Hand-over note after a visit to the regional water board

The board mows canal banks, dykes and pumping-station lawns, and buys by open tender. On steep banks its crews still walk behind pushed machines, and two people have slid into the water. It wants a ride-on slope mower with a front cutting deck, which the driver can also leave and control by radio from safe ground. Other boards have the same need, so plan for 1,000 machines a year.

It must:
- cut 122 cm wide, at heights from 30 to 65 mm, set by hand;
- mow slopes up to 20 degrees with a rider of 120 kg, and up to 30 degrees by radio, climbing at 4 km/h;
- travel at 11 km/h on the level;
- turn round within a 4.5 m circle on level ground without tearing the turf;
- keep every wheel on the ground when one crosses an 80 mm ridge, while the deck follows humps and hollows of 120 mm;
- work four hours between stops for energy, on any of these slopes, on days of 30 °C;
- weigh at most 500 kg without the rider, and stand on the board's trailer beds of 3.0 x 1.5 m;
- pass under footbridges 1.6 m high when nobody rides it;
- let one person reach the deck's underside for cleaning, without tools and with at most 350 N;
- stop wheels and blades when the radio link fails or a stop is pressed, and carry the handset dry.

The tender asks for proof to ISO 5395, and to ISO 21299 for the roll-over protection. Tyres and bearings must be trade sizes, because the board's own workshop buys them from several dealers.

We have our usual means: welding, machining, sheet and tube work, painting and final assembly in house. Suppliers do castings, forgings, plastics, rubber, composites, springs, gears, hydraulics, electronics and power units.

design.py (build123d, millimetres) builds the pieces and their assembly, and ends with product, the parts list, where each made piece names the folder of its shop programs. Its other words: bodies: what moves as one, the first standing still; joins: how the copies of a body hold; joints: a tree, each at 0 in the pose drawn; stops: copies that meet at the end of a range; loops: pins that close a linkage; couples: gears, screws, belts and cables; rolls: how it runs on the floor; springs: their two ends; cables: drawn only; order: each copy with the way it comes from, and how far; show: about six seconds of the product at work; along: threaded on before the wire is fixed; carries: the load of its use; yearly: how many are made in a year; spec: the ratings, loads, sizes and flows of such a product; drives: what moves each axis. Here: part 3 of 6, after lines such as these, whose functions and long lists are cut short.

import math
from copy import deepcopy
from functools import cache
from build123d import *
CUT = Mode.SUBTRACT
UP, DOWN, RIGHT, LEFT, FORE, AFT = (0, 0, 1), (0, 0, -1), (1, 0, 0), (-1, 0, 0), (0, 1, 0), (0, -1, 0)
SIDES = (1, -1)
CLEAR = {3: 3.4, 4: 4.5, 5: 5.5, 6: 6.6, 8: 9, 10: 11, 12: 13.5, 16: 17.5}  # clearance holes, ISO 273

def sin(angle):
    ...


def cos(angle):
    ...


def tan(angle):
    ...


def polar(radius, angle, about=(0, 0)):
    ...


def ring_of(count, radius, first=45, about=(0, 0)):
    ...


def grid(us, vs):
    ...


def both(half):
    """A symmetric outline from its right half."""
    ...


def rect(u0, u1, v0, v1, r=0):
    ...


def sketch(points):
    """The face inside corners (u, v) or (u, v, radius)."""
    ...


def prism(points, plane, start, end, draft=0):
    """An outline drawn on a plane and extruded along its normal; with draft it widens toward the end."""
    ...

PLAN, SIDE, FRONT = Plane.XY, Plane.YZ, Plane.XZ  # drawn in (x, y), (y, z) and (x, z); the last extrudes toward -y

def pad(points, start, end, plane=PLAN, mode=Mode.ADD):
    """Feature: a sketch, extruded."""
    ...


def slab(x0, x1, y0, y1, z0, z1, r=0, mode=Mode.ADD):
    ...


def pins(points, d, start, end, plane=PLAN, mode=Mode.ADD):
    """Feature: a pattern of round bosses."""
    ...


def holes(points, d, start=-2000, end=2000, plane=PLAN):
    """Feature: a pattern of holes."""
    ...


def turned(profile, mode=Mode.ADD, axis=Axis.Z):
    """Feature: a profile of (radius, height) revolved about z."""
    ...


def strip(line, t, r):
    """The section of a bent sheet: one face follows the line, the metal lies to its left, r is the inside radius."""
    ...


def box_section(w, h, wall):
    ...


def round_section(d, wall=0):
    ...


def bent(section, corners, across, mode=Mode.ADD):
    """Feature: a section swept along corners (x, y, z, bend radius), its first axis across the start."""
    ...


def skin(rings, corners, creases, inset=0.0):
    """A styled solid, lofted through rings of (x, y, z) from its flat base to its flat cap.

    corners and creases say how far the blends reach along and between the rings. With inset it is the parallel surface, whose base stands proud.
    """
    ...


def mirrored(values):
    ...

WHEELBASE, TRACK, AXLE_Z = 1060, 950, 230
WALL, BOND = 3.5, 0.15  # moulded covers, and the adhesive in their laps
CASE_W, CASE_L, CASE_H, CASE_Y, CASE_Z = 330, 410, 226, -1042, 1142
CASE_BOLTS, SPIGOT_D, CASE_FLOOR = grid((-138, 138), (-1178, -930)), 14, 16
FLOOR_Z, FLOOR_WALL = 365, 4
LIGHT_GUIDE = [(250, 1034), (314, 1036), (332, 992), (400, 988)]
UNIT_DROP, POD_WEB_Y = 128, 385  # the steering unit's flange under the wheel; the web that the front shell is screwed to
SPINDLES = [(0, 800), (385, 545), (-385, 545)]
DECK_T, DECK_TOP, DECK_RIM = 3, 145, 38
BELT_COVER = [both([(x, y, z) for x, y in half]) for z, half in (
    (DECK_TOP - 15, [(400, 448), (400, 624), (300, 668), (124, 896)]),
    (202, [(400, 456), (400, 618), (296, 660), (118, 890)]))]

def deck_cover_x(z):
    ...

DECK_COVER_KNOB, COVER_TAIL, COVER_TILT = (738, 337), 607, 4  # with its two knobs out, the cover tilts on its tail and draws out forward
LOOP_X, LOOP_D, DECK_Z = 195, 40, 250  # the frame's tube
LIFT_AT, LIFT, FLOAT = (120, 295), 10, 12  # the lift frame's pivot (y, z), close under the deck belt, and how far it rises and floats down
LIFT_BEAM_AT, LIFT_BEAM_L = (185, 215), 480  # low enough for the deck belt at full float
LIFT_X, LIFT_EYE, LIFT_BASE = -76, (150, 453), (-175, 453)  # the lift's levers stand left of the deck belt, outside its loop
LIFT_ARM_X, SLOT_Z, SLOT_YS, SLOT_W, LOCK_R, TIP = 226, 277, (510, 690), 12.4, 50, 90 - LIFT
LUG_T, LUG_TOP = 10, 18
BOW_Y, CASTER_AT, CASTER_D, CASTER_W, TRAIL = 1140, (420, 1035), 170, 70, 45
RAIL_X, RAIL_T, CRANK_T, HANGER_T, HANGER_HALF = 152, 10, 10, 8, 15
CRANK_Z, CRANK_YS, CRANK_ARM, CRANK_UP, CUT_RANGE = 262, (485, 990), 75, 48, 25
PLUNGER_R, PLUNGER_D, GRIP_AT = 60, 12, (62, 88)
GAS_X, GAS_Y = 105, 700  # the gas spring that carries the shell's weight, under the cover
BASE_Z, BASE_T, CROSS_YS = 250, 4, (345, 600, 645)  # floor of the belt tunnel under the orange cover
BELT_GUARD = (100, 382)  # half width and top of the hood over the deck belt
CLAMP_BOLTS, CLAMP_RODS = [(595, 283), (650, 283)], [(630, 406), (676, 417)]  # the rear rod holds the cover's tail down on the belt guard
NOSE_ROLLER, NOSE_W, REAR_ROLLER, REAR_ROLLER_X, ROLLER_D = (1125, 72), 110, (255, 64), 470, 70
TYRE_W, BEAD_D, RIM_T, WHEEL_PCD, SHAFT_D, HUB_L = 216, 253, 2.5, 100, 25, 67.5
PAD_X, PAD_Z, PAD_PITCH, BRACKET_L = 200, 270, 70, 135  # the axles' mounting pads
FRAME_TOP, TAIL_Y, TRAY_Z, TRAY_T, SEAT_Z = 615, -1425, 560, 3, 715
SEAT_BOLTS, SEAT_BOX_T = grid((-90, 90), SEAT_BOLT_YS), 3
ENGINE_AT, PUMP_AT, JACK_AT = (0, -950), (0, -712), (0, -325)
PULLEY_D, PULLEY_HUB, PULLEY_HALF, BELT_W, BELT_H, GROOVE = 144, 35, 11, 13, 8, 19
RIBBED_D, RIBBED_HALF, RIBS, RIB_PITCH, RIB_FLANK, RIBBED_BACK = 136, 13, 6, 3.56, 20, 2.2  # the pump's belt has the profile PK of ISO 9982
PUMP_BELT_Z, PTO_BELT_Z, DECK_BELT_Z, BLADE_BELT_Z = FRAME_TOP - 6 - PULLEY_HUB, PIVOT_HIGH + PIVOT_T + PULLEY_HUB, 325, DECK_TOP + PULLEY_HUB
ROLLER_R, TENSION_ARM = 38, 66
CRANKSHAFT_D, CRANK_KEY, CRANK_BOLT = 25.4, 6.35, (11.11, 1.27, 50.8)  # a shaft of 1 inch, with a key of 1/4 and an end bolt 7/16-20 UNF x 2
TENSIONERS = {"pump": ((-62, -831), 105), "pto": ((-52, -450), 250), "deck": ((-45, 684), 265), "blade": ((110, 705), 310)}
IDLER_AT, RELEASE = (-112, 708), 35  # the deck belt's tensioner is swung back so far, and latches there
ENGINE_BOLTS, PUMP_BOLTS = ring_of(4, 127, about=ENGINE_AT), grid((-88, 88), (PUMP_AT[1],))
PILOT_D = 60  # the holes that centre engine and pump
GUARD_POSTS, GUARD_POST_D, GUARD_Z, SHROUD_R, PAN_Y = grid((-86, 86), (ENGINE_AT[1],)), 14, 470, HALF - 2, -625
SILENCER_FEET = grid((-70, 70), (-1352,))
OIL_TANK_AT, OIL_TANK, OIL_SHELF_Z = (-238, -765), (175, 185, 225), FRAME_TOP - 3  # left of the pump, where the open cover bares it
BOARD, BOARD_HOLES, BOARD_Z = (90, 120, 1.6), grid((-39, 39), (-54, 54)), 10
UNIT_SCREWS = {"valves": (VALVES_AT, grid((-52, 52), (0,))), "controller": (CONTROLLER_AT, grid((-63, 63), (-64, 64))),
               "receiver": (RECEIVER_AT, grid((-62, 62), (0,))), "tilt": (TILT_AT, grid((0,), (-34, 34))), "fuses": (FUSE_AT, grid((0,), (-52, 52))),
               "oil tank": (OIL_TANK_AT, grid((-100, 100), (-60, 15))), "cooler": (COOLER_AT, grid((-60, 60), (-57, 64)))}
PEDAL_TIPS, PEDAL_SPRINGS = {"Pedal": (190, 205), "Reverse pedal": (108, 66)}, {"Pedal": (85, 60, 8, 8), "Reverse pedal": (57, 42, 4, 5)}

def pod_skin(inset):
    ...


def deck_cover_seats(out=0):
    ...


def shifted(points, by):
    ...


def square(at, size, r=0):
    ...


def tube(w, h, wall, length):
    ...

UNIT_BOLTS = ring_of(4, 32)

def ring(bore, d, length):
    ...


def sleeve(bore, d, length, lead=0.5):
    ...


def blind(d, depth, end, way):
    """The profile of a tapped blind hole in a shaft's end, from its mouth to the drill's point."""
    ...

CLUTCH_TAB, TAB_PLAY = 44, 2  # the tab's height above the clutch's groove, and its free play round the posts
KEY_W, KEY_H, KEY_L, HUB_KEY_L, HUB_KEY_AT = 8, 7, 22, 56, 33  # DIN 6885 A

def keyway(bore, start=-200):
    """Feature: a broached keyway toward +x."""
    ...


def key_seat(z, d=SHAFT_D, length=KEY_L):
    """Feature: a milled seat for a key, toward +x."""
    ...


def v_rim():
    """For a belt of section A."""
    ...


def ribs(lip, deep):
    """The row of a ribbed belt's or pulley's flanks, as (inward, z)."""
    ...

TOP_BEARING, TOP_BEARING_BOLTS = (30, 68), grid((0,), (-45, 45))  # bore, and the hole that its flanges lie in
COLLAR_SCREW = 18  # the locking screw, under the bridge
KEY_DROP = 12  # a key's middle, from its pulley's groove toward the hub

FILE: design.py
def make_hanger():
    y = CRANK_YS[0] - CRANK_ARM
    with BuildPart() as p:
        pad([(y - HANGER_HALF, DECK_TOP), (y + 34, DECK_TOP), (y + HANGER_HALF, CRANK_Z + HANGER_HALF, 13), (y - HANGER_HALF, CRANK_Z + HANGER_HALF, 13)], 0, HANGER_T)
        holes([(y, CRANK_Z)], 12)
    return p.part


def make_nose_lug():
    y, z = NOSE_ROLLER
    with BuildPart() as p:
        pad([(950, DECK_TOP), (1000, DECK_TOP), (1060, DECK_TOP + 2, 10), (y - 30, z - 20, 14), (y + 22, z - 20, 18), (y + 22, z + 30, 20), (1075, DECK_TOP + 34, 25), (960, DECK_TOP + 26, 8)], 0, 6)
        holes([NOSE_ROLLER], 12.5)
    return p.part


def make_roller_lug():
    y, z = REAR_ROLLER
    with BuildPart() as p:
        pad([(400, DECK_TOP), (355, DECK_TOP), (292, DECK_TOP + 2, 10), (y + 22, z - 18, 14), (y - 18, z - 18, 16), (y - 18, z + 25, 20), (278, DECK_TOP + 26, 25), (395, DECK_TOP + 20, 6)], 0, 8)
        holes([REAR_ROLLER], 12.5)
    return p.part


COVER_POST_L = BELT_COVER[1][0][2] - WALL - DECK_TOP


def tapped_bar(d, length, thread, depth):
    with BuildPart() as p:
        turned([*blind(thread, depth, 0, 1)[::-1], (d / 2, 0), (d / 2, length), *blind(thread, depth, length, -1)])
    return p.part


def make_cover_post():
    return tapped_bar(14, COVER_POST_L, 6, 14)


def make_cover_button():
    """Stands 0.5 over the belt covers; its head has a lead-in for their edges."""
    neck = WALL + 0.5
    with BuildPart() as p:
        turned([(CLEAR[6] / 2, 0), (5, 0), (5, neck), (12.5, neck), (14, neck + 1.5), (14, neck + 3), (CLEAR[6] / 2, neck + 3)])
    return p.part


LOOP_Y = 275
LOOP_PATH = both([(LOOP_X, LOOP_Y, 0), (LOOP_X, 720, 0, 80), (404, 1040, 0, 80), (225, BOW_Y, 0, 80)])


def make_deck_loop():
    with BuildPart() as p:
        bent(round_section(LOOP_D, 2.5), LOOP_PATH, RIGHT)
    return p.part


def make_lift_beam():
    return tube(50, 50, 3, LIFT_BEAM_L)


def make_deck_beam():
    """Dips under the deck belt."""
    end = LOOP_X + LOOP_D / 2 + 4
    with BuildPart() as p:
        pad(both([(92, DECK_Z - 12, 15), (140, DECK_Z + 25, 8), (end, DECK_Z + 25, 6), (end, DECK_Z - 25, 6), (115, DECK_Z - 52, 30)]), 0, 10)
    return p.part


def make_lift_ear():
    (y, z), beam = LIFT_AT, LIFT_BEAM_AT
    with BuildPart() as p:
        pad([(y - 22, z - 22, 20), *shifted([(-34, -31, 10), (30, -31, 5), (30, 31, 10)], beam), (y + 18, z + 22, 20), (y - 22, z + 22, 20)], 0, 10)
        holes([LIFT_AT], 12)
    return p.part


TIP_AT = (SLOT_YS[1], SLOT_Z)
TIP_STOP = polar(LUG_TOP + 6.5, TIP + 90, polar(36, TIP, TIP_AT))  # a screw's head, which the rear lug meets when the deck stands upright
LIFT_ARM_TOOLING = (LIFT_BEAM_AT[0] + 100, SLOT_Z - 32)  # a hole that holds the arm while its edges are broken


def make_lift_arm():
    """The deck's rear pin lies in one end of the slot and its lock pin in the other. Upright, the lock pin goes into the hole above."""
    beam, lock, top, low = LIFT_BEAM_AT, polar(LOCK_R, TIP, TIP_AT), SLOT_Z + 20, SLOT_Z - 40
    with BuildPart() as p:
        pad([*shifted([(-35, -35, 8), (35, -35, 10)], beam), (beam[0] + 135, low, 40), (TIP_AT[0] + 20, low, 20), (TIP_AT[0] + 20, SLOT_Z + 12, 20), *shifted([(20, -6, 16), (12, 18, 16), (-45, 18, 16)], lock),
             (TIP_AT[0] - 65, top, 20), (SLOT_YS[0] - 20, top, 20), (SLOT_YS[0] - 60, top - 12, 40), (beam[0] + 95, top - 12, 40), *shifted([(-35, 35, 8)], beam)], 0, 10)
        pad(square(beam, 50.4, 5), 0, 10, mode=CUT)
        with BuildSketch():
            with Locations((sum(SLOT_YS) / 2, SLOT_Z)):
                SlotCenterToCenter(SLOT_YS[1] - SLOT_YS[0] - 0.3, SLOT_W)
        extrude(amount=10, mode=CUT)
        holes([lock], SLOT_W)
        holes([TIP_STOP], 8)
        holes([LIFT_ARM_TOOLING], CLEAR[6])
    return p.part


def make_rear_deck_lug():
    y = SLOT_YS[0]
    with BuildPart() as p:
        pad(rect(y - 18, y + LOCK_R + 18, DECK_Z - 14, SLOT_Z + LUG_TOP, 8), 0, LUG_T)
        holes([(y, SLOT_Z)], 10)
        holes([(y + LOCK_R, SLOT_Z)], SLOT_W)
    return p.part


def make_front_deck_lug():
    y = SLOT_YS[1]
    with BuildPart() as p:
        pad([(y - 65, DECK_Z - 14, 5), (y + 4, DECK_Z - 14, 5), (y + 4, DECK_Z + 8), (y + 18, SLOT_Z, 8), (y + 18, SLOT_Z + LUG_TOP, 12), (y - 18, SLOT_Z + LUG_TOP, 12), (y - 30, DECK_Z + 12, 8), (y - 65, DECK_Z + 10, 5)], 0, LUG_T)
        holes([(y, SLOT_Z)], SLOT_W)
    return p.part


def make_lift_lever():
    y, z = LIFT_EYE
    beam = LIFT_BEAM_AT
    with BuildPart() as p:
        pad([(beam[0] - 38, beam[1] - 38, 10), (beam[0] + 35, beam[1] - 38, 10), (beam[0] + 35, beam[1] + 40, 20), (y + 20, z + 22, 18), (y - 22, z + 22, 18)], 0, 10)
        pad(square(beam, 50.4, 5), 0, 10, mode=CUT)
        holes([LIFT_EYE], 16)
    return p.part


def make_rail():
    with BuildPart() as p:
        pad([(LOOP_Y, 230), (BOW_Y - LOOP_D / 2, 230), (BOW_Y - LOOP_D / 2, 270), (1060, 284, 20), (720, 284, 20), (700, 295, 10), (560, 295, 10), (540, 284, 20), (420, 284, 20), (LOOP_Y, 270)], 0, RAIL_T)
        holes([(CRANK_YS[0], CRANK_Z)], 10)
        holes([(CRANK_YS[1], CRANK_Z)], 12)
        holes([(CRANK_YS[1] + PLUNGER_R, CRANK_Z)], PLUNGER_D)
        holes(CLAMP_BOLTS, 8)
    return p.part


def make_cross_flat():
    with BuildPart() as p:
        slab(-RAIL_X, RAIL_X, -20, 20, 0, 6)
    return p.part


def make_cover_base():
    low = BASE_Z - BASE_T
    wall = [(deck_cover_x(z) - WALL - 0.25, z) for z in (low, 360)]
    with BuildPart() as p:
        pad(strip([(-x, z) for x, z in wall[::-1]] + wall, BASE_T, 4), -886, -616, FRONT)
        pad([(610, 370), (610, 336), (712, 336, 4), (720, 351, 4), (890, 327), (890, 370)], -150, 150, SIDE, CUT)  # low at the rear, where the cover's tail slides over it
        slab(-84, 84, 670, 920, low, BASE_Z, 10, CUT)  # the middle spindle and its bridge
        for seat in deck_cover_seats():
            holes([(0, 0)], CLEAR[6], -10, 10, seat)
    return p.part


def make_belt_guard():
    """Runs from the orange cover back into the frame's tunnel."""
    half, top = BELT_GUARD
    with BuildPart() as p:
        pad(strip([(half, BASE_Z - BASE_T), (half, top), (-half, top), (-half, BASE_Z - BASE_T)], 2, 4), 15 - CROSS_YS[0], -COVER_TAIL - 8, FRONT)
    return p.part


def make_clamp_plate():
    with BuildPart() as p:
        pad([(560, 270, 6), (700, 270, 6), (694, 330, 20), (692, 432, 12), (606, 428, 12), (600, 345, 20), (560, 310, 20)], 0, 4)
        pad([(625, 335, 6), (675, 335, 6), (650, 385, 6)], 0, 4, mode=CUT)
        holes(CLAMP_BOLTS, CLEAR[8])
        holes(CLAMP_RODS, 10.3)
    return p.part


CLAMP_X = 170


def make_clamp_rod():
    with BuildPart() as p:
        pins([(0, 0)], 10, 0, 2 * (CLAMP_X + 6))
    return p.part


def make_clamp_spacer():
    return ring(9, 16, CLAMP_X - RAIL_X - RAIL_T)


CRANK_PINS = [(-CRANK_ARM, 0), (0, CRANK_UP)]
CRANK = [(-CRANK_ARM - 14, -14, 13), (19, -19, 18), (14, CRANK_UP + 14, 13), (-14, CRANK_UP + 14, 13), (-20, 18, 10), (-CRANK_ARM - 14, 14, 13)]
ROCKER_D = 20


def crank(pivot):
    with BuildPart() as p:
        pad(CRANK, 0, CRANK_T)
        holes([(0, 0)], pivot)
        holes(CRANK_PINS, 10)
    return p.part


def make_rear_crank():
    return crank(12)


def make_front_crank():
    return crank(ROCKER_D + 0.3)


HEIGHT_STEPS = [math.degrees(math.asin(CUT_RANGE * k / 2 / CRANK_ARM)) for k in range(-2, 3)]


def make_height_lever():
    """The left front crank, with a hole for each cutting height and an arm for the grip."""
    y, z = GRIP_AT
    with BuildPart() as p:
        pad([CRANK[0], (10, -20, 20), (72, -36, 8), (76, 30, 30), (y + 13, z + 13, 11), (y - 13, z + 13, 11), (34, 42, 8), (16, 40, 3), *CRANK[2:]], 0, CRANK_T)
        holes([(0, 0)], ROCKER_D + 0.3)
        holes(CRANK_PINS, 10)
        holes([polar(PLUNGER_R, a) for a in HEIGHT_STEPS], 6.2)
        holes([GRIP_AT], 8)
    return p.part


def make_spring_lever():
    with BuildPart() as p:
        pad([(-19, -19, 16), (19, -19, 16), (14, CRANK_UP + 14, 12), (-14, CRANK_UP + 14, 12)], 0, CRANK_T)
        holes([(0, 0)], ROCKER_D + 0.3)
        holes(CRANK_PINS[1:], 10)
    return p.part


def make_spring_lug():
    z = CRANK_Z + CRANK_UP
    with BuildPart() as p:
        pad([(GAS_Y - 78, BASE_Z), (GAS_Y + 15, BASE_Z), (GAS_Y + 15, z + 14, 13), (GAS_Y - 14, z + 14, 13)], 0, CRANK_T)
        holes([(GAS_Y, z)], 10)
    return p.part


ROCKER_L = 2 * (RAIL_X - 1)


def make_rocker_shaft():
    return tapped_bar(ROCKER_D, ROCKER_L, 10, 14)


ROD_END_L, ROD_THREAD = 50, 22
TIE_ROD_L = CRANK_YS[1] - CRANK_YS[0] - 2 * (ROD_END_L - 18)


def make_tie_rod():
    with BuildPart() as p:
        turned([(0, 0), (5, 0), (6, 1), (6, TIE_ROD_L - 1), (5, TIE_ROD_L), (0, TIE_ROD_L)])
    return p.part


def make_caster_plate():
    with BuildPart() as p:
        pad([(-95, -85, 10), (-40, -95, 10), (38, -30, 30), (38, 38, 30), (-70, 75, 10), (-115, 45, 10)], 0, 8)
        holes([(0, 0)], 45.4)
    return p.part


SLEEVE_Z, SLEEVE_L, FORK_T = 195, 64, 6


def make_caster_sleeve():
    return sleeve(26, 45, SLEEVE_L)


def make_caster_stem():
    top = FORK_T + SLEEVE_L + 6.3
    with BuildPart() as p:
        turned([(0, -3), (9.5, -3), (9.98, -2.5), (9.98, top - 1), (9, top), *blind(10, 22, top, -1)])
    return p.part


FORK_Z, FORK_W = SLEEVE_Z - 3 - FORK_T, CASTER_W + 8


def make_caster_crown():
    with BuildPart() as p:
        slab(-FORK_W / 2, FORK_W / 2, -30, 30, 0, FORK_T)
        holes([(0, 0)], 20.3)
    return p.part


def make_caster_cheek():
    """The origin is the underside of the crown. The fork is welded from three plates"""
    y, z = -TRAIL, CASTER_D / 2 - FORK_Z
    with BuildPart() as p:
        pad([(32, FORK_T, 4), (-32, FORK_T, 4), (-32, -20, 20), (y - 22, z - 18, 16), (y + 16, z - 18, 14), (32, -20, 20)], 0, FORK_T)
        holes([(y, z)], 12.5)
    return p.part


PEDAL_Z, PEDAL_SWING = FLOOR_Z + 30, 15
SPRING_D, SPRING_WIRE, SPIGOT_H = 25, 3, 4


def pedal_lever(kind, under, over):
    """Its heel rests on the floor; the peg in its spring meets a screw's head at full travel. under and over: the corners of its two edges."""
    (y, z), (arm, fitted, *_), low = PEDAL_TIPS[kind], PEDAL_SPRINGS[kind], FLOOR_Z - PEDAL_Z
    seat, tip, half = low + fitted, (low + SPIGOT_H + 6 + (arm + 3) * sin(PEDAL_SWING)) / cos(PEDAL_SWING), SPRING_D / 2 + 2
    peg = [(arm - half, seat), (arm - 5, seat), (arm - 3, tip), (arm + 3, tip), (arm + 5, seat), (arm + half, seat)]
    with BuildPart() as p:
        pad([(-42, low, 2), (-24, low, 2), (-8, -16, 6), (20, -16, 12), *peg, *under, (y + 9, z), (y - 9, z), *over, (-14, 14, 13), (-42, low + 10, 6)], 0, 6)
        pad(square((0, 0), 10.2), 0, 6, mode=CUT)
    return p.part


def make_pedal():
    y, z = PEDAL_TIPS["Pedal"]
    return pedal_lever("Pedal", [(172, 70, 20), (y + 9, z - 45)], [(y - 9, z - 45), (154, 94, 10)])


def make_reverse_pedal():
    """Lies low, outside the forward pedal, so that one boot can't cover both."""
    y, z = PEDAL_TIPS["Reverse pedal"]
    return pedal_lever("Reverse pedal", [(y + 9, 10, 6)], [(y - 9, 29, 2), (40, 32, 20)])


def make_floor_spacer():
    r, top = SPRING_D / 2 - SPRING_WIRE - 0.5, FLOOR_WALL + SPIGOT_H
    with BuildPart() as p:
        turned([(CLEAR[6] / 2, 0), (5, 0), (5, FLOOR_WALL), (r, FLOOR_WALL), (r, top), (CLEAR[6] / 2, top)])
    return p.part


def make_pedal_spring(kind):
    return ring(SPRING_D - 2 * SPRING_WIRE, SPRING_D, PEDAL_SPRINGS[kind][1])


SOCKET_X, SOCKET_SCREWS = BOARD[0] / 2 - 13.5, grid((4.5,), (-28.5, 28.5))  # first row of pins and fixing holes of the 35-way AMPSEAL header
SOCKET_HALF = 30  # of its body
SOCKET_PINS = [(SOCKET_X + 4 * row, y) for row, half in enumerate((22, 20, 22)) for y in range(-half, half + 1, 4)]


def make_controller_board():
    with BuildPart() as p:
        slab(-BOARD[0] / 2, BOARD[0] / 2, -BOARD[1] / 2, BOARD[1] / 2, 0, BOARD[2])
        holes(BOARD_HOLES, 3.2)
        holes(shifted(SOCKET_SCREWS, (SOCKET_X, 0)), 2.85)
        holes(SOCKET_PINS, 1.75)
    return p.part


# ---------------------------------------------------------------- standard parts

HEX = {6: (10, 4), 8: (13, 5.3), 10: (16, 6.4), 12: (18, 7.5)}  # across flats, head
NUT = {6: (5.2, 7), 8: (6.8, 9.2), 10: (8.4, 11.4), 12: (10.8, 14.4)}


def hexagon(flats):
    return ring_of(6, flats / 2 / cos(30), 0)


def shank(d, length):
    return [(0, -length), (d / 2 - 0.6, -length), (d / 2, 0.6 - length), (d / 2, 0)]


def hex_head(d, high):
    flats = HEX[d][0]
    pad(hexagon(flats), 0, high)
    turned([(0, 0), (flats / 2, 0), (flats * 0.6, flats / 14), (flats * 0.6, high - flats / 14), (flats / 2, high), (0, high)], Mode.INTERSECT)


@cache
def make_bolt(d, length):
    with BuildPart() as p:
        hex_head(d, HEX[d][1])
        turned([*shank(d, length), (0, 0)])
    return p.part


@cache
def make_button_screw(d, length):
    with BuildPart() as p:
        turned([*shank(d, length), (0.875 * d, 0), (0.875 * d, 0.1 * d), (0.68 * d, 0.4 * d), (0.36 * d, 0.55 * d), (0, 0.55 * d)])
        pad(hexagon(d * 0.6), 0.2 * d, d, mode=CUT)
    return p.part


@cache
def make_cover_screw(d, length):
    """Its flange spreads the load on a moulded cover."""
    with BuildPart() as p:
        turned([*shank(d, length), (6.8, 0), (6.8, 1.2), (5, 1.2), (4, 2.5), (2.2, 3.3), (0, 3.3)])
        pad(hexagon(4), 1.2, d, mode=CUT)
    return p.part


@cache
def make_cap_screw(d, length):
    with BuildPart() as p:
        head = {3: 5.5, 4: 7, 6: 10, 8: 13, 10: 16}[d] / 2
        turned([*shank(d, length), (head, 0), (head, 0.9 * d), (head - 0.09 * d, d), (0, d)])
        pad(hexagon(d * 0.78), 0.45 * d, d, mode=CUT)
    return p.part


def make_set_screw(d, length):
    with BuildPart() as p:
        turned([*shank(d, length), (0, 0)])
        pad(hexagon(d / 2), -d / 2, 1, mode=CUT)
    return p.part


@cache
def make_tapping_screw():
    with BuildPart() as p:
        turned([(0, -16), (0.5, -16), (2.4, -12.2), (2.4, 0), (4.55, 0), (4.55, 2.3), (3, 4), (0, 4)])
    return p.part


@cache
def make_nut(d):
    with BuildPart() as p:
        hex_head(d, NUT[d][0])
        turned([(0, NUT[d][0]), (HEX[d][0] * 0.47, NUT[d][0]), (HEX[d][0] * 0.4, NUT[d][1]), (0, NUT[d][1])])
        holes([(0, 0)], d)
    return p.part


def make_jam_nut(d):
    with BuildPart() as p:
        hex_head(d, d / 2)
        holes([(0, 0)], d)
    return p.part

WELD_NUT = {6: (10, 5), 8: (14, 6.5), 10: (17, 8)}  # DIN 928: across flats, height


def make_weld_nut(d):
    with BuildPart() as p:
        pad(square((0, 0), WELD_NUT[d][0]), 0, WELD_NUT[d][1])
        holes([(0, 0)], d)
    return p.part


def make_washer(d):
    return ring(*{6: (6.4, 12, 1.6), 12: (13, 24, 2.5)}[d])


def make_wide_washer():
    return ring(8.4, 24, 2)


def make_clutch_bolt():
    d, _, length = CRANK_BOLT
    with BuildPart() as p:
        hex_head(10, 7.1)  # 5/8 across its flats
        turned([*shank(d, length), (0, 0)])
    return p.part


SHOULDER = {12: (10, 16, 18, 9), 16: (12, 18, 24, 11)}  # ISO 7379: thread and its length, head and its height
PIVOT_SCREW = (10, 10, 18, 7)  # the short-thread kind, with a shoulder of 12


def shouldered(d, length, thread, reach, head, high):
    """z = 0 is the shoulder's end."""
    top = length + high
    with BuildPart() as p:
        turned([*shank(thread, reach), (d / 2 - 0.03, 0), (d / 2 - 0.03, length), (head / 2, length), (head / 2, top - 1), (head / 2 - 1, top), (0, top)])
        pad(hexagon(d / 2), top - 5, top, mode=CUT)
    return p.part


def make_shoulder_screw(d, length):
    return shouldered(d, length, *SHOULDER[d])


def make_pivot_screw(d, length):
    return shouldered(d, length, *PIVOT_SCREW)


def make_inner_ring(bore, outside, width):
    r = bore / 2 + 0.16 * (outside - bore) - 0.02
    with BuildPart() as p:
        turned([(bore / 2, 0, 1), (r, 0), (r, width), (bore / 2, width, 1)])
    return p.part


def make_outer_ring(bore, outside, width):
    r = bore / 2 + 0.16 * (outside - bore) + 0.1
    with BuildPart() as p:
        turned([(r, 0.3), (outside / 2 - 3.5, 0.3), (outside / 2 - 3.5, 0), (outside / 2, 0, 1), (outside / 2, width, 1), (outside / 2 - 3.5, width), (outside / 2 - 3.5, width - 0.3), (r, width - 0.3)])
    return p.part


def make_bush(bore, d, length, flange, thick):
    """z = 0 is the underside of its flange."""
    with BuildPart() as p:
        turned([(bore / 2, -length), (d / 2 - 0.5, -length), (d / 2, 1 - length), (d / 2, 0), (flange / 2, 0), (flange / 2, thick), (bore / 2, thick)])
    return p.part


def make_key(length=KEY_L, wide=KEY_W, high=KEY_H):
    with BuildPart() as p:
        with BuildSketch(SIDE.offset(-4)):
            SlotOverall(length - 0.04, wide - 0.02, rotation=90)
        extrude(amount=high)
    return p.part


# ---------------------------------------------------------------- bought units, outside only

TREAD_PITCHES, TREAD_DEEP = 22, 14


def make_tyre():
    """The beads are tapered, and drawn at their free size: the rim's seats squeeze them."""
    bead, high = BEAD_D / 2, AXLE_Z - TREAD_DEEP
    outside = [(bead - 3.5, 72), (bead - 2, 85), (131, 89), (147, 90), (152, 100, 6), (176, TYRE_W / 2, 40), (196, 103), (high - 4, 97), (high, 88)]
    inside = [(high - 8, 84, 10), (180, 99, 30), (150, 76)]
    flip = lambda points: [(q[0], -q[1], *q[2:]) for q in points[::-1]]
    shoulder = [(200, 98), (200, TYRE_W / 2), (AXLE_Z - 12, TYRE_W / 2), (AXLE_Z, 94)]
    crown = Solid.revolve(FRONT * sketch([(high - 5, 88), *shoulder, *flip(shoulder), (high - 5, -88)]), 40, Axis.Z).rotate(Axis.Z, -20)
    rows = [[(-20, 70), (14, 66), (19, 114), (-17, 114)], [(8, 18), (40, 26), (46, 54), (12, 58)]]
    shapes = [[(s * y + (s < 0) * 10, s * z) for y, z in row] for s in SIDES for row in rows] + [[(-14, -10), (9, -15), (24, 10), (1, 15)]]
    blocks = [(crown & prism(shape, SIDE, 150, 260)).solid() for shape in shapes]
    with BuildPart() as p:
        turned([*outside, *flip(outside), *flip(inside), *inside])
        for block in blocks:
            add([deepcopy(block).rotate(Axis.Z, 360 / TREAD_PITCHES * k) for k in range(TREAD_PITCHES)], clean=False)
    return p.part


def make_tyre_valve():
    """z = 0 is the rim's outer face."""
    with BuildPart() as p:
        turned([(0, -7), (9, -7, 2), (9, -RIM_T), (6.7, -RIM_T), (6.7, 0.5), (7.4, 1.5), (4, 12), (4, 15), (5, 15), (5, 26, 2), (0, 26)])
    return p.part


HUB_X = TRACK / 2 + RIM_T - HUB_L


AXLE_PORTS = grid((-45, 45), (15,))


def make_axle():
    """Its origin is the middle of the shafts' line; the motor lies behind. The deck belt's runs pass on each side of the gear case, and clear the motor at full float."""
    top = PAD_Z - AXLE_Z
    with BuildPart() as p:
        pad([(-230, -62, 25), (-70, -80, 40), (58, -80, 50), (58, 26, 35), (-230, 30, 5)], -88, 88, SIDE)
        pad([(-200, -55), (-70, -88, 40), (88, -88, 70), (88, 88, 70), (-70, 88, 40), (-200, 28)], -24, 50, SIDE)
        slab(-98, 98, -236, 68, -6, 6, 20)  # the seam of the split case
        pins([(0, 0)], 60, 6 - HUB_X, HUB_X - 6, SIDE)
        for s in SIDES:
            slab(s * (PAD_X - 32), s * (PAD_X + 32), -52, 52, -10, top, 10)
            holes([(0, 0)], 30.2, s * 250, s * HUB_X, SIDE)
        for y in (-190, -150, -110):
            slab(-92, 92, y - 2, y + 2, -70, 24)  # fins
        pins(AXLE_PORTS, 26, 220, 254, FRONT)  # ports G1/2
        slab(62, 74, -178, -166, -82, -60)
        slab(62, 74, -225, -166, -88, -82, 3)  # the lever that frees the brake for towing
        holes(grid((-PAD_X, PAD_X), (-PAD_PITCH / 2, PAD_PITCH / 2)), 12, top - 24, top)
    return p.part


def make_axle_shaft():
    """z = 0 is the shoulder that the hub bears on."""
    end = HUB_L - 1
    with BuildPart() as p:
        turned([(0, 250.2 - HUB_X), (15, 250.2 - HUB_X), (15, 0), (SHAFT_D / 2, 0), (SHAFT_D / 2, end - 1), (SHAFT_D / 2 - 1, end), *blind(10, 24, end, -1)])
        key_seat(HUB_KEY_AT, length=HUB_KEY_L)
    return p.part


PORT_BOLTS, PORT_FLANGE, PORT_D, GASKET_T, FLANGE_T = grid((-29, 29), (0,)), rect(-39, 39, -20, 20, 14), 29, 1.5, 8


def cylinder_bank(side):
    return Plane((0, 0, 160), x_dir=(cos(45), side * sin(45), 0), z_dir=(side * sin(45), -cos(45), 0))


def exhaust_port(side, engine=(0, 0, 0)):
    """The face of the boss on a head's inner side."""
    return Plane(cylinder_bank(side).from_local_coords((-side * 68, 0, 238)) + engine, x_dir=UP, z_dir=(-side * sin(45), -cos(45), 0))


def pilot():
    """Feature: the spigot under a mounting face."""
    r = PILOT_D / 2 - 0.15
    turned([(0, -5), (r - 1, -5), (r, -4), (r, 0), (0, 0)])


def make_engine():
    """Its origin is the crankshaft at the mounting face; the cylinders point back."""
    with BuildPart() as p:
        turned([(0, 0), (142, 0), (150, 70), (135, 80), (135, 235), (178, 250), (178, 320, 25), (110, 345), (100, 385, 12), (0, 390)])  # sump, crankcase, blower and screen
        for s in SIDES:
            bank, port = cylinder_bank(s), exhaust_port(s)
            pad(square((0, 0), 105, 15), 100, 215, bank)
            for k in range(7):
                pad(square((0, 0), 138, 20), 140 + 11 * k, 144 + 11 * k, bank)
            pad(rect(-60, 60, -68, 68, 18), 215, 262, bank)  # head and rocker cover
            pad(PORT_FLANGE, -10, 0, port)
            holes([(0, 0)], PORT_D, -35, 0, port)
            holes(PORT_BOLTS, 8, -20, 0, port)
        pad(both([(150, -60), (185, -170, 25), (100, -255, 25)]), 240, 305)  # shroud
        pins([(-150, 402)], 125, -150, 150, SIDE)  # air cleaner
        slab(-60, 60, -190, -110, 300, 360)
        pins([(165, 70)], 76, 60, 215)  # starter
        pins([(40, 110)], 70, -215, -120, SIDE)  # oil filter
        pilot()
        holes([(0, 0)], 35.2, -5, 120)
        holes(ring_of(4, 127), 10, 0, 24)
    return p.part


CLUTCH_TOP, CLUTCH_LOW = PUMP_BELT_Z - RIBBED_HALF, PTO_BELT_Z - PULLEY_HALF


def make_crankshaft():
    r, end = CRANKSHAFT_D / 2, -110
    with BuildPart() as p:
        turned([(r - 1, end), (r, end + 1), (r, -6), (17.5, -6), (17.5, 119.8), (0, 119.8), (0, end)])
        holes([(0, 0)], CRANK_BOLT[0], end, end + 32)
        key_seat(PUMP_BELT_Z - FRAME_TOP + KEY_DROP, CRANKSHAFT_D)
        key_seat(-80, CRANKSHAFT_D)
    return p.part


def make_clutch_rotor():
    """Rotor, armature and pulley; z = 0 is the middle of the groove."""
    top = CLUTCH_TOP - PTO_BELT_Z
    with BuildPart() as p:
        turned([(6, -PULLEY_HALF), *v_rim(), (50, PULLEY_HALF), (50, 16), (74, 16), (74, 42), (20, 42), (20, 64.2), (26, 64.2), (26, top), (CRANKSHAFT_D / 2, top), (CRANKSHAFT_D / 2, 8), (6, 8)])
        keyway(CRANKSHAFT_D, 20)
    return p.part


def make_clutch_field():
    """Its tab stands loosely round the posts of the guard, which only keep it from turning."""
    x, y = GUARD_POSTS[1][0], GUARD_POSTS[1][1] - ENGINE_AT[1]
    with BuildPart() as p:
        turned([(20.1, 42.5), (74, 42.5), (74, 59), (68, 64), (20.1, 64)])
        pad(both([(60, y - 30), (x + 17, y - 16, 10), (x + 17, y + 16, 10), (60, y + 30)]), CLUTCH_TAB, CLUTCH_TAB + 4)
        holes([(0, 0)], 40.2)
        holes([(x, y), (-x, y)], GUARD_POST_D + 2 * TAB_PLAY)
    return p.part


SUCTION_Z = 660


def make_pump():
    with BuildPart() as p:
        pad(both([(40, -50, 20), (104, -14, 12), (104, 14, 12), (40, 50, 20)]), 0, 14)
        slab(-62, 62, -58, 58, 14, 130, 22)
        slab(-70, 70, -52, 52, 130, 175, 10)  # port block
        pins([(0, 0)], 70, 175, 205)  # charge and working pump
        slab(-40, 40, -84, -52, 90, 160, 8)  # swash plate servo
        pins([(0, SUCTION_Z - FRAME_TOP)], 34, -72, -50, SIDE)  # inlet G3/4
        pilot()
        holes([(0, 0)], 32.2, -5, 100)
        holes(shifted(PUMP_BOLTS, (0, -PUMP_AT[1])), CLEAR[10], 0, 14)
    return p.part


def make_pump_shaft():
    r, end = SHAFT_D / 2, CLUTCH_TOP - FRAME_TOP + 1
    with BuildPart() as p:
        turned([*blind(10, 24, end, 1)[::-1], (r - 1, end), (r, end + 1), (r, -6), (16, -6), (16, 99.8), (0, 99.8)])
        key_seat(PUMP_BELT_Z - FRAME_TOP + KEY_DROP)
    return p.part


def port_flange(side, out=0):
    return exhaust_port(side, (*ENGINE_AT, FRAME_TOP)).offset(out)


def make_silencer():
    """Its headers are bolted to the heads first; its feet are slotted, so that they pull nothing askew. Its packed double skin is drawn as one wall"""
    y, z, header_x = -1378, 768, 85
    with BuildPart() as p:
        pins([(y, z)], 104, -112, 112, SIDE)
        for x, foot in SILENCER_FEET:
            slab(x - 15, x + 15, foot - 30, foot + 14, FRAME_TOP, FRAME_TOP + 4)
            slab(x - 15, x + 15, foot - 30, foot - 26, FRAME_TOP, z - 45)
            slab(x - 4.5, x + 4.5, foot - 8, foot + 8, FRAME_TOP, FRAME_TOP + 4, 4, CUT)
        bent(box_section(54, 30, 1.5), [(0, y, z - 48), (0, y, 692, 30), (0, *polar(88, 225, (y, 692)))], RIGHT)  # the tail pipe blows 45 degrees down, away from the cover
        slab(-25.5, 25.5, y - 13.5, y + 13.5, z - 54, z, 1.5, CUT)
        for s in SIDES:
            flange = port_flange(s, GASKET_T)
            corner = flange.origin + flange.z_dir * ((abs(flange.origin.X) - header_x) / sin(45))
            header = [tuple(flange.origin), (*corner, 48), (s * header_x, y + 30, corner.Z)]
            pad(PORT_FLANGE, 0, FLANGE_T, flange)
            bent(round_section(PORT_D + 3), header, UP)
            bent(round_section(PORT_D), header, UP, CUT)
            holes(PORT_BOLTS, CLEAR[8], 0, FLANGE_T, flange)
        for chamber in ((-108, -48), (-45, 45), (48, 108)):
            holes([(y, z)], 96, *chamber, SIDE)
        holes(ring_of(4, 28, about=(y, z)), 20, -50, 50, SIDE)  # through both baffles
    return p.part


def make_exhaust_gasket():
    with BuildPart() as p:
        pad(PORT_FLANGE, 0, GASKET_T)
        holes([(0, 0)], PORT_D)
        holes(PORT_BOLTS, CLEAR[8])
    return p.part


def v_section():
    back, foot = BELT_W / 2, BELT_W / 2 - BELT_H * tan(GROOVE)
    return [(BELT_H / 2, -back), (BELT_H / 2, back), (-BELT_H / 2, foot), (-BELT_H / 2, -foot)]


def belt(wheels, section=v_section()):
    """A belt round wheels (x, y, radius at its middle; negative where it runs on its back), anticlockwise."""
    runs = []
    for a, b in zip(wheels, wheels[1:] + wheels[:1]):
        way = math.degrees(math.atan2(b[1] - a[1], b[0] - a[0]) - math.asin((b[2] - a[2]) / math.dist(a[:2], b[:2])))
        runs.append((way, polar(a[2], way - 90, a), polar(b[2], way - 90, b)))
    edges = []
    for (way, start, end), (_, on, _) in zip(runs, runs[1:] + runs[:1]):
        edges += [Edge.make_line(start, end), Edge.make_tangent_arc(end, polar(1, way), on)]
    way, start, _ = runs[0]
    with BuildPart() as p:
        sweep(Plane(start, x_dir=polar(1, way - 90), z_dir=polar(1, way)) * sketch(section), Wire(edges))
    return p.part


def on_pulley(at):
    return *at, (PULLEY_D - BELT_H) / 2


def on_roller(at):
    return *at, -ROLLER_R - BELT_H / 2 - 0.05


def two_pulley_belt(back, front, tensioner):
    return belt([on_pulley(back), on_pulley(front), on_roller(TENSIONERS[tensioner][0])])


def make_pump_belt():
    half, r = RIBS * RIB_PITCH / 2, RIBBED_D / 2 + 0.05
    section = [(RIBBED_BACK, half), (RIBBED_BACK, -half), (0, -half), *[(-u, z) for u, z in ribs(1.53, 2.3)], (0, half)]
    return belt([(*ENGINE_AT, r), (*PUMP_AT, r), (*TENSIONERS["pump"][0], -ROLLER_R - RIBBED_BACK - 0.05)], section)


def make_tunnel_belt():
    return two_pulley_belt(ENGINE_AT, JACK_AT, "pto")


def make_deck_belt():
    return two_pulley_belt(JACK_AT, SPINDLES[0], "deck")


def make_blade_belt():
    return belt([on_pulley(SPINDLES[2]), on_pulley(SPINDLES[1]), on_roller(TENSIONERS["blade"][0]), on_pulley(SPINDLES[0]), on_roller(IDLER_AT)])


def make_tensioner():
    """The origin is the roller's axis on the mounting face. A torsion spring in the base swings the arm 30 degrees each way; base and arm are one piece"""
    with BuildPart() as p:
        pins([(TENSION_ARM, 0)], 42, 0, 18)
        pad([(-14, -14, 13), (TENSION_ARM, -20), (TENSION_ARM, 20), (-14, 14, 13)], 10, 18)
        turned([(0, 18), (11, 18), (11, 24.8), (8.5, 24.8), (8.5, 45.2), (11, 45.2), (11, 48), (0, 48)])
        holes([(TENSION_ARM, 0)], 10.5)
    return p.part


def make_release_base():
    """The deck belt's tensioner, with the same origin. Its torsion spring, and the catch that holds the arm back, lie inside."""
    with BuildPart() as p:
        pins([(TENSION_ARM, 0)], 42, 0, 10)
        pins([(TENSION_ARM, 0)], 24, 10, 18)
        holes([(TENSION_ARM, 0)], 10.5)
    return p.part


def make_release_arm():
    """A ring on the roller's axle pulls it off the belt, with 100 N."""
    handle = Plane((0, 0, 0), x_dir=polar(1, 145), z_dir=UP)
    with BuildPart() as p:
        pins([(TENSION_ARM, 0)], 42, 10.1, 17.8)
        pad([(-14, -14, 13), (TENSION_ARM, -20), (TENSION_ARM, 20), (-14, 14, 13)], 10.1, 17.8)
        turned([(0, 17), (11, 17), (11, 24.8), (8.5, 24.8), (8.5, 45.2), (11, 45.2), (11, 52), (0, 52)])
        pad([(-12, -12, 11), (108, -19, 17), (108, 19, 17), (-12, 12, 11)], 52, 58, handle)
        holes([(90, 0)], 25, 52, 58, handle)
        holes([(TENSION_ARM, 0)], 24.1)
    return p.part


def make_belt_roller():
    with BuildPart() as p:
        turned([(8.6, 25), (20, 25), (24, 20.5), (ROLLER_R + 3, 20.5), (ROLLER_R, 23), (ROLLER_R, 47), (ROLLER_R + 3, 49.5), (24, 49.5), (20, 45), (8.6, 45)])
    return p.part


def make_idler_stud():
    with BuildPart() as p:
        turned([(5.25, 0), (13, 0), (13, 24.8), (8.5, 24.8), (8.5, 45.2), (11, 45.2), (11, 46), (5.25, 46)])
    return p.part


def make_top_bearing_flange():
    """z = 0 is the face that it is screwed to."""
    with BuildPart() as p:
        pad([(14, -57, 12), (46, 0, 42), (14, 57, 12), (-14, 57, 12), (-46, 0, 42), (-14, -57, 12)], -4, 0)
        turned([(0, -11), (30, -11), (33.5, -4), (33.5, 0), (30, 7), (0, 7)])
        holes([(0, 0)], 40.2)
        holes(TOP_BEARING_BOLTS, CLEAR[10])
    return p.part


def make_top_bearing_ring():
    with BuildPart() as p:
        turned([(TOP_BEARING[0] / 2, -24, 1), (22, -24), (22, -11.2), (20, -11.2), (20, 6), (TOP_BEARING[0] / 2, 6, 1)])
        holes([(0, -COLLAR_SCREW)], 6, -25, 0, FRONT)
    return p.part


def cylinder_eye(z):
    pins([(0, z)], 34, -9.7, 9.7, SIDE)
    holes([(0, z)], 16, plane=SIDE)


def make_barrel(length):
    """40 bore; the origin is the middle of its eye, whose pin lies along x."""
    with BuildPart() as p:
        turned([(0, 14), (9, 14), (9, 30), (25, 30), (25, length), (10.05, length), (10.05, 38), (0, 38)])
        cylinder_eye(0)
        for z in (46, length - 16):
            pins([(0, z)], 18, 22, 36, SIDE)  # ports G1/4
    return p.part


def make_piston_rod(length):
    with BuildPart() as p:
        turned([(0, -length), (10, -length), (10, -22), (9, -20), (9, -14), (0, -14)])
        cylinder_eye(0)
    return p.part


def gas_spring_eye():
    pins([(0, 0)], 24, -4.8, 4.8, SIDE)
    holes([(0, 0)], 12, plane=SIDE)


def make_gas_spring_barrel():
    with BuildPart() as p:
        turned([(0, 10), (4.5, 10), (4.5, 26), (14, 26, 4), (14, 185, 2), (7.05, 185), (7.05, 34), (0, 34)])
        gas_spring_eye()
    return p.part


def make_gas_spring_rod():
    with BuildPart() as p:
        turned([(0, -170), (7, -170), (7, -28), (4.5, -28), (4.5, -10), (0, -10)])
        gas_spring_eye()
    return p.part


def make_rod_end():
    with BuildPart() as p:
        turned([(0, 14), (7, 14), (9.5, 24), (9.5, ROD_END_L), (6, ROD_END_L), (6, ROD_END_L - ROD_THREAD), (0, ROD_END_L - ROD_THREAD)])
        slab(-20, -7.8, -20, 20, 0, 60, mode=CUT)
        slab(7.8, 20, -20, 20, 0, 60, mode=CUT)
        pins([(0, 0)], 32, -7.8, 7.8, SIDE)
        holes([(0, 0)], 12, plane=SIDE)
    return p.part


def make_wheel_sleeve(length):
    with BuildPart() as p:
        half = length / 2
        turned([(6.2, -half), (12, -half), (12, 1.8 - half), (9, 1.8 - half), (9, half - 1.8), (12, half - 1.8), (12, half), (6.2, half)])
    return p.part


def make_caster_wheel():
    r, half = CASTER_D / 2, CASTER_W / 2
    side = [(9.1, FORK_W / 2 - 2), (20, FORK_W / 2 - 2), (24, 18), (44, 18), (48, half - 4), (r - 4, half, 22), (r, 8)]
    with BuildPart() as p:
        turned([*side, *[(q[0], -q[1], *q[2:]) for q in side[::-1]]])
    return p.part


def make_roller(length):
    with BuildPart() as p:
        turned([(9.1, 2 - length / 2), (ROLLER_D / 2, 2 - length / 2, 12), (ROLLER_D / 2, length / 2 - 2, 12), (9.1, length / 2 - 2)])
    return p.part


def make_plunger_body():
    """z = 0 is the face of its hexagon."""
    with BuildPart() as p:
        pad(hexagon(17), 0, 16)
        pins([(0, 0)], PLUNGER_D, -RAIL_T, 0)
        holes([(0, 0)], 6.1)
    return p.part


def make_plunger_pin():
    with BuildPart() as p:
        turned([(0, -RAIL_T - 8), (2.5, -RAIL_T - 8), (3, -RAIL_T - 7), (3, 16), (8, 16), (8, 26), (14, 32, 2), (14, 40, 4), (0, 42)])
    return p.part


def make_grip():
    with BuildPart() as p:
        turned([*shank(8, CRANK_T), (8, 0), (9, 15), (13, 60, 60), (11, 92, 8), (0, 92)])
    return p.part


def make_cover_knob():
    with BuildPart() as p:
        turned([*shank(6, 16), (7, 0), (7, 8), (12.5, 11), (12.5, 19, 3), (0, 19)])
        holes(ring_of(6, 15), 9, 8, 19)
    return p.part


def make_lock_pin(grip):
    """z = 0 is the underside of its head. The balls that lock it are not drawn"""
    with BuildPart() as p:
        turned([(0, -grip - 12), (4.5, -grip - 12), (6, -grip - 8), (6, 0), (10, 0), (10, 9), (0, 9)])
        with Locations(SIDE.shift_origin((0, 0, 24))):
            Torus(19, 2.5)
    return p.part


def make_steering_unit():
    """z = 0 is its flange."""
    with BuildPart() as p:
        pad(square((0, 0), 76, 18), -105, 0)
        holes([(0, 0)], 22.2, -60, 0)
        holes(UNIT_BOLTS, 6, -14, 0)
    return p.part


WHEEL_SEAT, WHEEL_D = UNIT_DROP - 88, 365


def make_steering_shaft():
    with BuildPart() as p:
        pins([(0, 0)], 22, -59.8, WHEEL_SEAT)
        pad(hexagon(17), WHEEL_SEAT, WHEEL_SEAT + 29)  # spline
        holes([(0, 0)], 8, WHEEL_SEAT + 9, WHEEL_SEAT + 29)
    return p.part


def make_steering_wheel():
    """The origin is the middle of its rim."""
    low, r = WHEEL_SEAT - UNIT_DROP, WHEEL_D / 2 - 15
    with BuildPart() as p:
        Torus(r, 15)
        turned([(0, low), (24, low), (44, low + 36, 6), (44, low + 50, 8), (16, low + 52), (16, low + 34), (0, low + 34)])
        for angle in (20, 160, 270):
            spoke = Plane((0, 0, 0), x_dir=polar(1, angle), z_dir=polar(1, angle - 90))
            pad([(30, low + 22), (r - 4, -8), (r - 4, 6), (30, low + 46)], -9, 9, spoke)
        knob = polar(r - 6, 235)
        add(Solid.revolve(FRONT * sketch([(0, 0), (9, 0), (9, 28), (24, 52, 6), (24, 70, 10), (0, 72)]), 360, Axis.Z).moved(Location(knob)))
        pad(hexagon(17.1), low, low + 30, mode=CUT)
        holes([(0, 0)], CLEAR[8], low, low + 40)
    return p.part


def make_lamp():
    with BuildPart() as p:
        add(pod_skin(WALL + BOND))
        pad([(212, 1052), (400, 1072), (400, 950), (298, 982)], -150, 150, SIDE, Mode.INTERSECT)
        add(prism(strip(LIGHT_GUIDE, 7, 4), SIDE, -150, 150).cut(pod_skin(WALL + BOND + 2)), mode=CUT)
    return p.part


SEAT_LOW = 745
SEAT_CUSHION = [both([(x, y, z) for x, y in half]) for z, half in ((SEAT_LOW, [(215, -590), (228, -150)]), (800, [(236, -610), (244, -122)]), (848, [(222, -600), (226, -135)]))]
SEAT_BACK = [both([(w - 25, back, z), (w, front, z)]) for z, back, front, w in ((800, -622, -520, 225), (950, -650, -505, 243), (1120, -682, -560, 240), (1225, -694, -600, 218), (1278, -684, -630, 150))]


def make_seat():
    back = Plane((0, -395, 0), x_dir=RIGHT, z_dir=(0, -cos(10), -sin(10)))
    with BuildPart() as p:
        add([skin(SEAT_CUSHION, mirrored([50, 70]), [20, 22]), skin(SEAT_BACK, mirrored([45, 40]), [60, 60, 40, 24])])
        add(prism(rect(-150, 150, -500, -110, 50), PLAN, 834, 870, 35), mode=CUT)  # the hollow between the bolsters
        add(prism(rect(-140, 140, 880, 1190, 60), back, -20, -120, 40), mode=CUT)
        pad(strip([(-125, 1115), (-60, 1078), (60, 1078), (125, 1115)], 4, 80), -21, -17, back, CUT)  # the seam across the back
        for s in SIDES:
            slab(s * 78, s * 102, -640, -96, SEAT_Z, SEAT_Z + 4)  # slides
            slab(s * 78, s * 102, -600, -135, SEAT_Z, SEAT_LOW + 2)
            pad([(-610, 1000, 22), (-480, 992, 30), (-290, 1030, 14), (-290, 1072, 16), (-610, 1062, 26)], s * 252, s * 308, SIDE)  # armrests
            pins([(-585, 1032)], 36, s * 215, s * 254, SIDE)
            pins([(-585, 1032)], 16, s * 300, s * 312, SIDE)  # their pivot screws
            slab(s * 58, s * 62, -440, -100, 831, 840, mode=CUT)  # seams
        holes(SEAT_BOLTS, CLEAR[8], SEAT_Z, SEAT_Z + 4)
    return p.part


def belt_foot():
    """Feature: the eye that is bolted to the back of a gusset."""
    pad(rect(-16, 16, -16, 40, 10), 0, 4, FRONT)
    holes([(0, 0)], CLEAR[12], plane=FRONT)


def make_belt_retractor():
    """The lap belt is drawn wound in, with its tongue at the mouth."""
    with BuildPart() as p:
        belt_foot()
        pad(rect(-56, 0, 25, 90, 14), -33, 33, SIDE)
        slab(-24, 24, -12, -9, 85, 125)
        slab(-27, 27, -15, -6, 125, 140, 2)
        slab(-11, 11, -12, -9, 140, 175)
    return p.part


def make_belt_buckle():
    with BuildPart() as p:
        belt_foot()
        bent(round_section(10), [(0, -2, 30), (0, -2, 75, 30), (-36, 14, 130)], RIGHT)
        pad(rect(-22, 22, -14, 14, 8), 0, 62, Plane((-34, 13, 127), x_dir=(0, -62, 18), z_dir=(-18, 18, 62)))
    return p.part


CASE_LID = 180


def case_walls(low, high):
    slab(-CASE_W / 2 + 8, CASE_W / 2 - 8, -CASE_L / 2 + 8, CASE_L / 2 - 8, low, high, 16)
    for s in SIDES:
        for x in (-CASE_W / 2 + 26, CASE_W / 2 - 26):
            slab(x - 14, x + 14, s * (CASE_L / 2 - 12), s * CASE_L / 2, low, high, 3)  # ribs on the ends
        for y in (-CASE_L / 2 + 30, CASE_L / 2 - 30):
            slab(s * (CASE_W / 2 - 12), s * CASE_W / 2, y - 10, y + 10, low, high, 3)


def make_case():
    with BuildPart() as p:
        case_walls(0, CASE_LID)
        slab(-CASE_W / 2 + 2, CASE_W / 2 - 2, -CASE_L / 2 + 1, CASE_L / 2 - 1, CASE_LID - 10, CASE_LID, 18)
        for x in (-100, 100):
            slab(x - 16, x + 16, -CASE_L / 2 + 1, CASE_L / 2 - 1, 0, 22, 3)  # feet
        slab(-CASE_W / 2 + 30, CASE_W / 2 - 30, -CASE_L / 2 + 5, CASE_L / 2 - 5, 66, 70)  # the rib across each end
        slab(-CASE_W / 2 + 14, CASE_W / 2 - 14, -CASE_L / 2 + 14, CASE_L / 2 - 14, CASE_FLOOR, CASE_LID, 10, CUT)
        holes(shifted(CASE_BOLTS, (0, -CASE_Y)), SPIGOT_D + 0.5, 0, CASE_FLOOR)
    return p.part


def make_case_lid():
    with BuildPart() as p:
        case_walls(CASE_LID, CASE_H)
        slab(-CASE_W / 2 + 2, CASE_W / 2 - 2, -CASE_L / 2 + 1, CASE_L / 2 - 1, CASE_LID, CASE_LID + 10, 18)
        slab(-CASE_W / 2 + 14, CASE_W / 2 - 14, -CASE_L / 2 + 14, CASE_L / 2 - 14, CASE_LID, CASE_H - 8, 10, CUT)
        slab(-105, 105, -150, 150, CASE_H - 3, CASE_H, 12, CUT)
    return p.part


def make_case_fittings():
    """Latches, valve and handle on the case's right side."""
    x = CASE_W / 2 - 2
    with BuildPart() as p:
        for s in SIDES:
            pad(rect(s * 100, s * 160, 150, 212, 6), x, x + 12, SIDE)
        pad(both([(118, 158), (112, 92, 25)]) + both([(96, 158), (92, 114, 12)])[::-1], x + 2, x + 18, SIDE)
        pad(rect(-110, 110, 172, 178), x, x + 3, SIDE)
        pins([(0, 180)], 46, x, x + 12, SIDE)
    return p.part


def flanged(unit, thick=4):
    """Feature: the feet of a unit on the tray."""
    screws = UNIT_SCREWS[unit][1]
    xs, ys = zip(*screws)
    slab(min(xs) - 9, max(xs) + 9, min(ys) - 9, max(ys) + 9, 0, thick, 5)
    holes(screws, CLEAR[6])


def make_valve_block():
    with BuildPart() as p:
        slab(-38, 38, -50, 40, 0, 80, 3)
        pins(grid((-19, 19), (-30, 0, 26)), 24, 80, 135)  # solenoids
        flanged("valves")
    return p.part


def make_oil_tank():
    """Its oil stands 140 above the pump's inlet."""
    w, l, h = OIL_TANK
    with BuildPart() as p:
        slab(-w / 2, w / 2, -l / 2, l / 2, 0, h, 20)
        fillet(p.faces().sort_by(Axis.Z)[-1].edges(), 15)
        pins([(0, -35)], 56, h, h + 24)  # filler cap with breather and dipstick
        pins([(PUMP_AT[1] - OIL_TANK_AT[1], SUCTION_Z - OIL_SHELF_Z)], 34, w / 2 - 5, w / 2 + 10, SIDE)
        flanged("oil tank")
    return p.part


def make_oil_cooler():
    """Its fan draws from the front and blows aft through the core; the air leaves under the cheek."""
    with BuildPart() as p:
        slab(-85, 85, -45, 0, 0, 180, 4)
        pins([(0, 92)], 165, -45, 0, FRONT)
        holes([(0, 92)], 150, -45, -39, FRONT)
        pins([(0, 92)], 70, -51, -35, FRONT)
        for z in range(24, 160, 12):
            slab(-75, 75, -45, -42, z, z + 6, mode=CUT)  # fins
        flanged("cooler")
    return p.part


BOX, BOX_H = (108, 136), 48
BOX_SCREWS = grid((-49, 49), (-63, 63))
SOCKET_Z, SOCKET_FACE, SOCKET_END, PLUG_END = 25, 48, 67.4, 92  # from the middle of the box's foot


def make_controller_box():
    with BuildPart() as p:
        flanged("controller")
        slab(-BOX[0] / 2, BOX[0] / 2, -BOX[1] / 2, BOX[1] / 2, 0, BOX_H, 5)
        pad(both([(43, -65), (43, -61), (SOCKET_FACE, -56), (SOCKET_FACE, 56), (43, 61), (43, 65)]), 4, BOX_H, mode=CUT)
        slab(-46, 46, -61, 61, 4, BOX_H, mode=CUT)
        pins(BOARD_HOLES, 7, 4, BOARD_Z)
        pad(rect(-SOCKET_HALF, SOCKET_HALF, SOCKET_Z - 12, BOX_H), SOCKET_FACE - 1, BOX[0], SIDE, CUT)
        holes(BOARD_HOLES, 3, 2, BOARD_Z)
        holes(BOX_SCREWS, 4, BOX_H - 12, BOX_H)
    return p.part


def make_controller_socket():
    """Its gasket slides down the slot in the box's wall, and the lid shuts on it."""
    low, top, half = BOARD_Z + BOARD[2], SOCKET_Z + 11, SOCKET_HALF
    with BuildPart() as p:
        slab(SOCKET_X - 2, SOCKET_X + 8, -half, half, low, top)
        slab(SOCKET_X + 7.3, SOCKET_FACE - 0.1, -half - 8, half + 8, low, top + 5)
        slab(SOCKET_FACE - 1, BOX[0] / 2, -half, half, SOCKET_Z - 12, BOX_H)
        pad(rect(0.3 - half, half - 0.3, SOCKET_Z - 11, top, 3), BOX[0] / 2, SOCKET_END, SIDE)
        pad(rect(3 - half, half - 3, SOCKET_Z - 8.5, SOCKET_Z + 8.5, 2), SOCKET_END - 15, SOCKET_END, SIDE, CUT)
        pad([(61, top), (61, top + 0.7), (64, top)], -3, 3, FRONT)  # the plug's latch catches here
    return p.part


def make_controller_plug():
    """The end of the harness; it goes in one way round only, and is pulled with the box shut."""
    top, half = SOCKET_Z + 11, SOCKET_HALF
    with BuildPart() as p:
        pad(rect(3.1 - half, half - 3.1, SOCKET_Z - 8.4, SOCKET_Z + 8.4, 2), SOCKET_END - 14.5, SOCKET_END + 1, SIDE)
        pad(rect(-half - 1.5, half + 1.5, SOCKET_Z - 14, SOCKET_Z + 14, 3), SOCKET_END, PLUG_END, SIDE)
        pad([(SOCKET_END + 1, top + 0.9), (SOCKET_END + 1, top + 2.2), (57, top + 2.2), (57, top + 0.9), (59.5, top + 0.1), (60.9, top + 0.1), (60.9, top + 0.9)], -5, 5, FRONT)
    return p.part


def make_controller_lid():
    with BuildPart() as p:
        slab(-BOX[0] / 2, BOX[0] / 2, -BOX[1] / 2, BOX[1] / 2, 0, 3, 5)
        holes(BOX_SCREWS, CLEAR[4])
    return p.part


def make_receiver():
    with BuildPart() as p:
        slab(-50, 50, -28, 28, 0, 42, 6)
        pins([(-35, 15)], 10, 42, 95)  # aerial
        flanged("receiver")
    return p.part


def make_tilt_sensor():
    with BuildPart() as p:
        slab(-18, 18, -23, 23, 0, 22, 4)
        flanged("tilt")
    return p.part


def make_fuse_box():
    with BuildPart() as p:
        slab(-28, 28, -40, 40, 0, 50, 5)
        flanged("fuses")
    return p.part


BATTERY_POLES = grid((35,), (-70, 70))
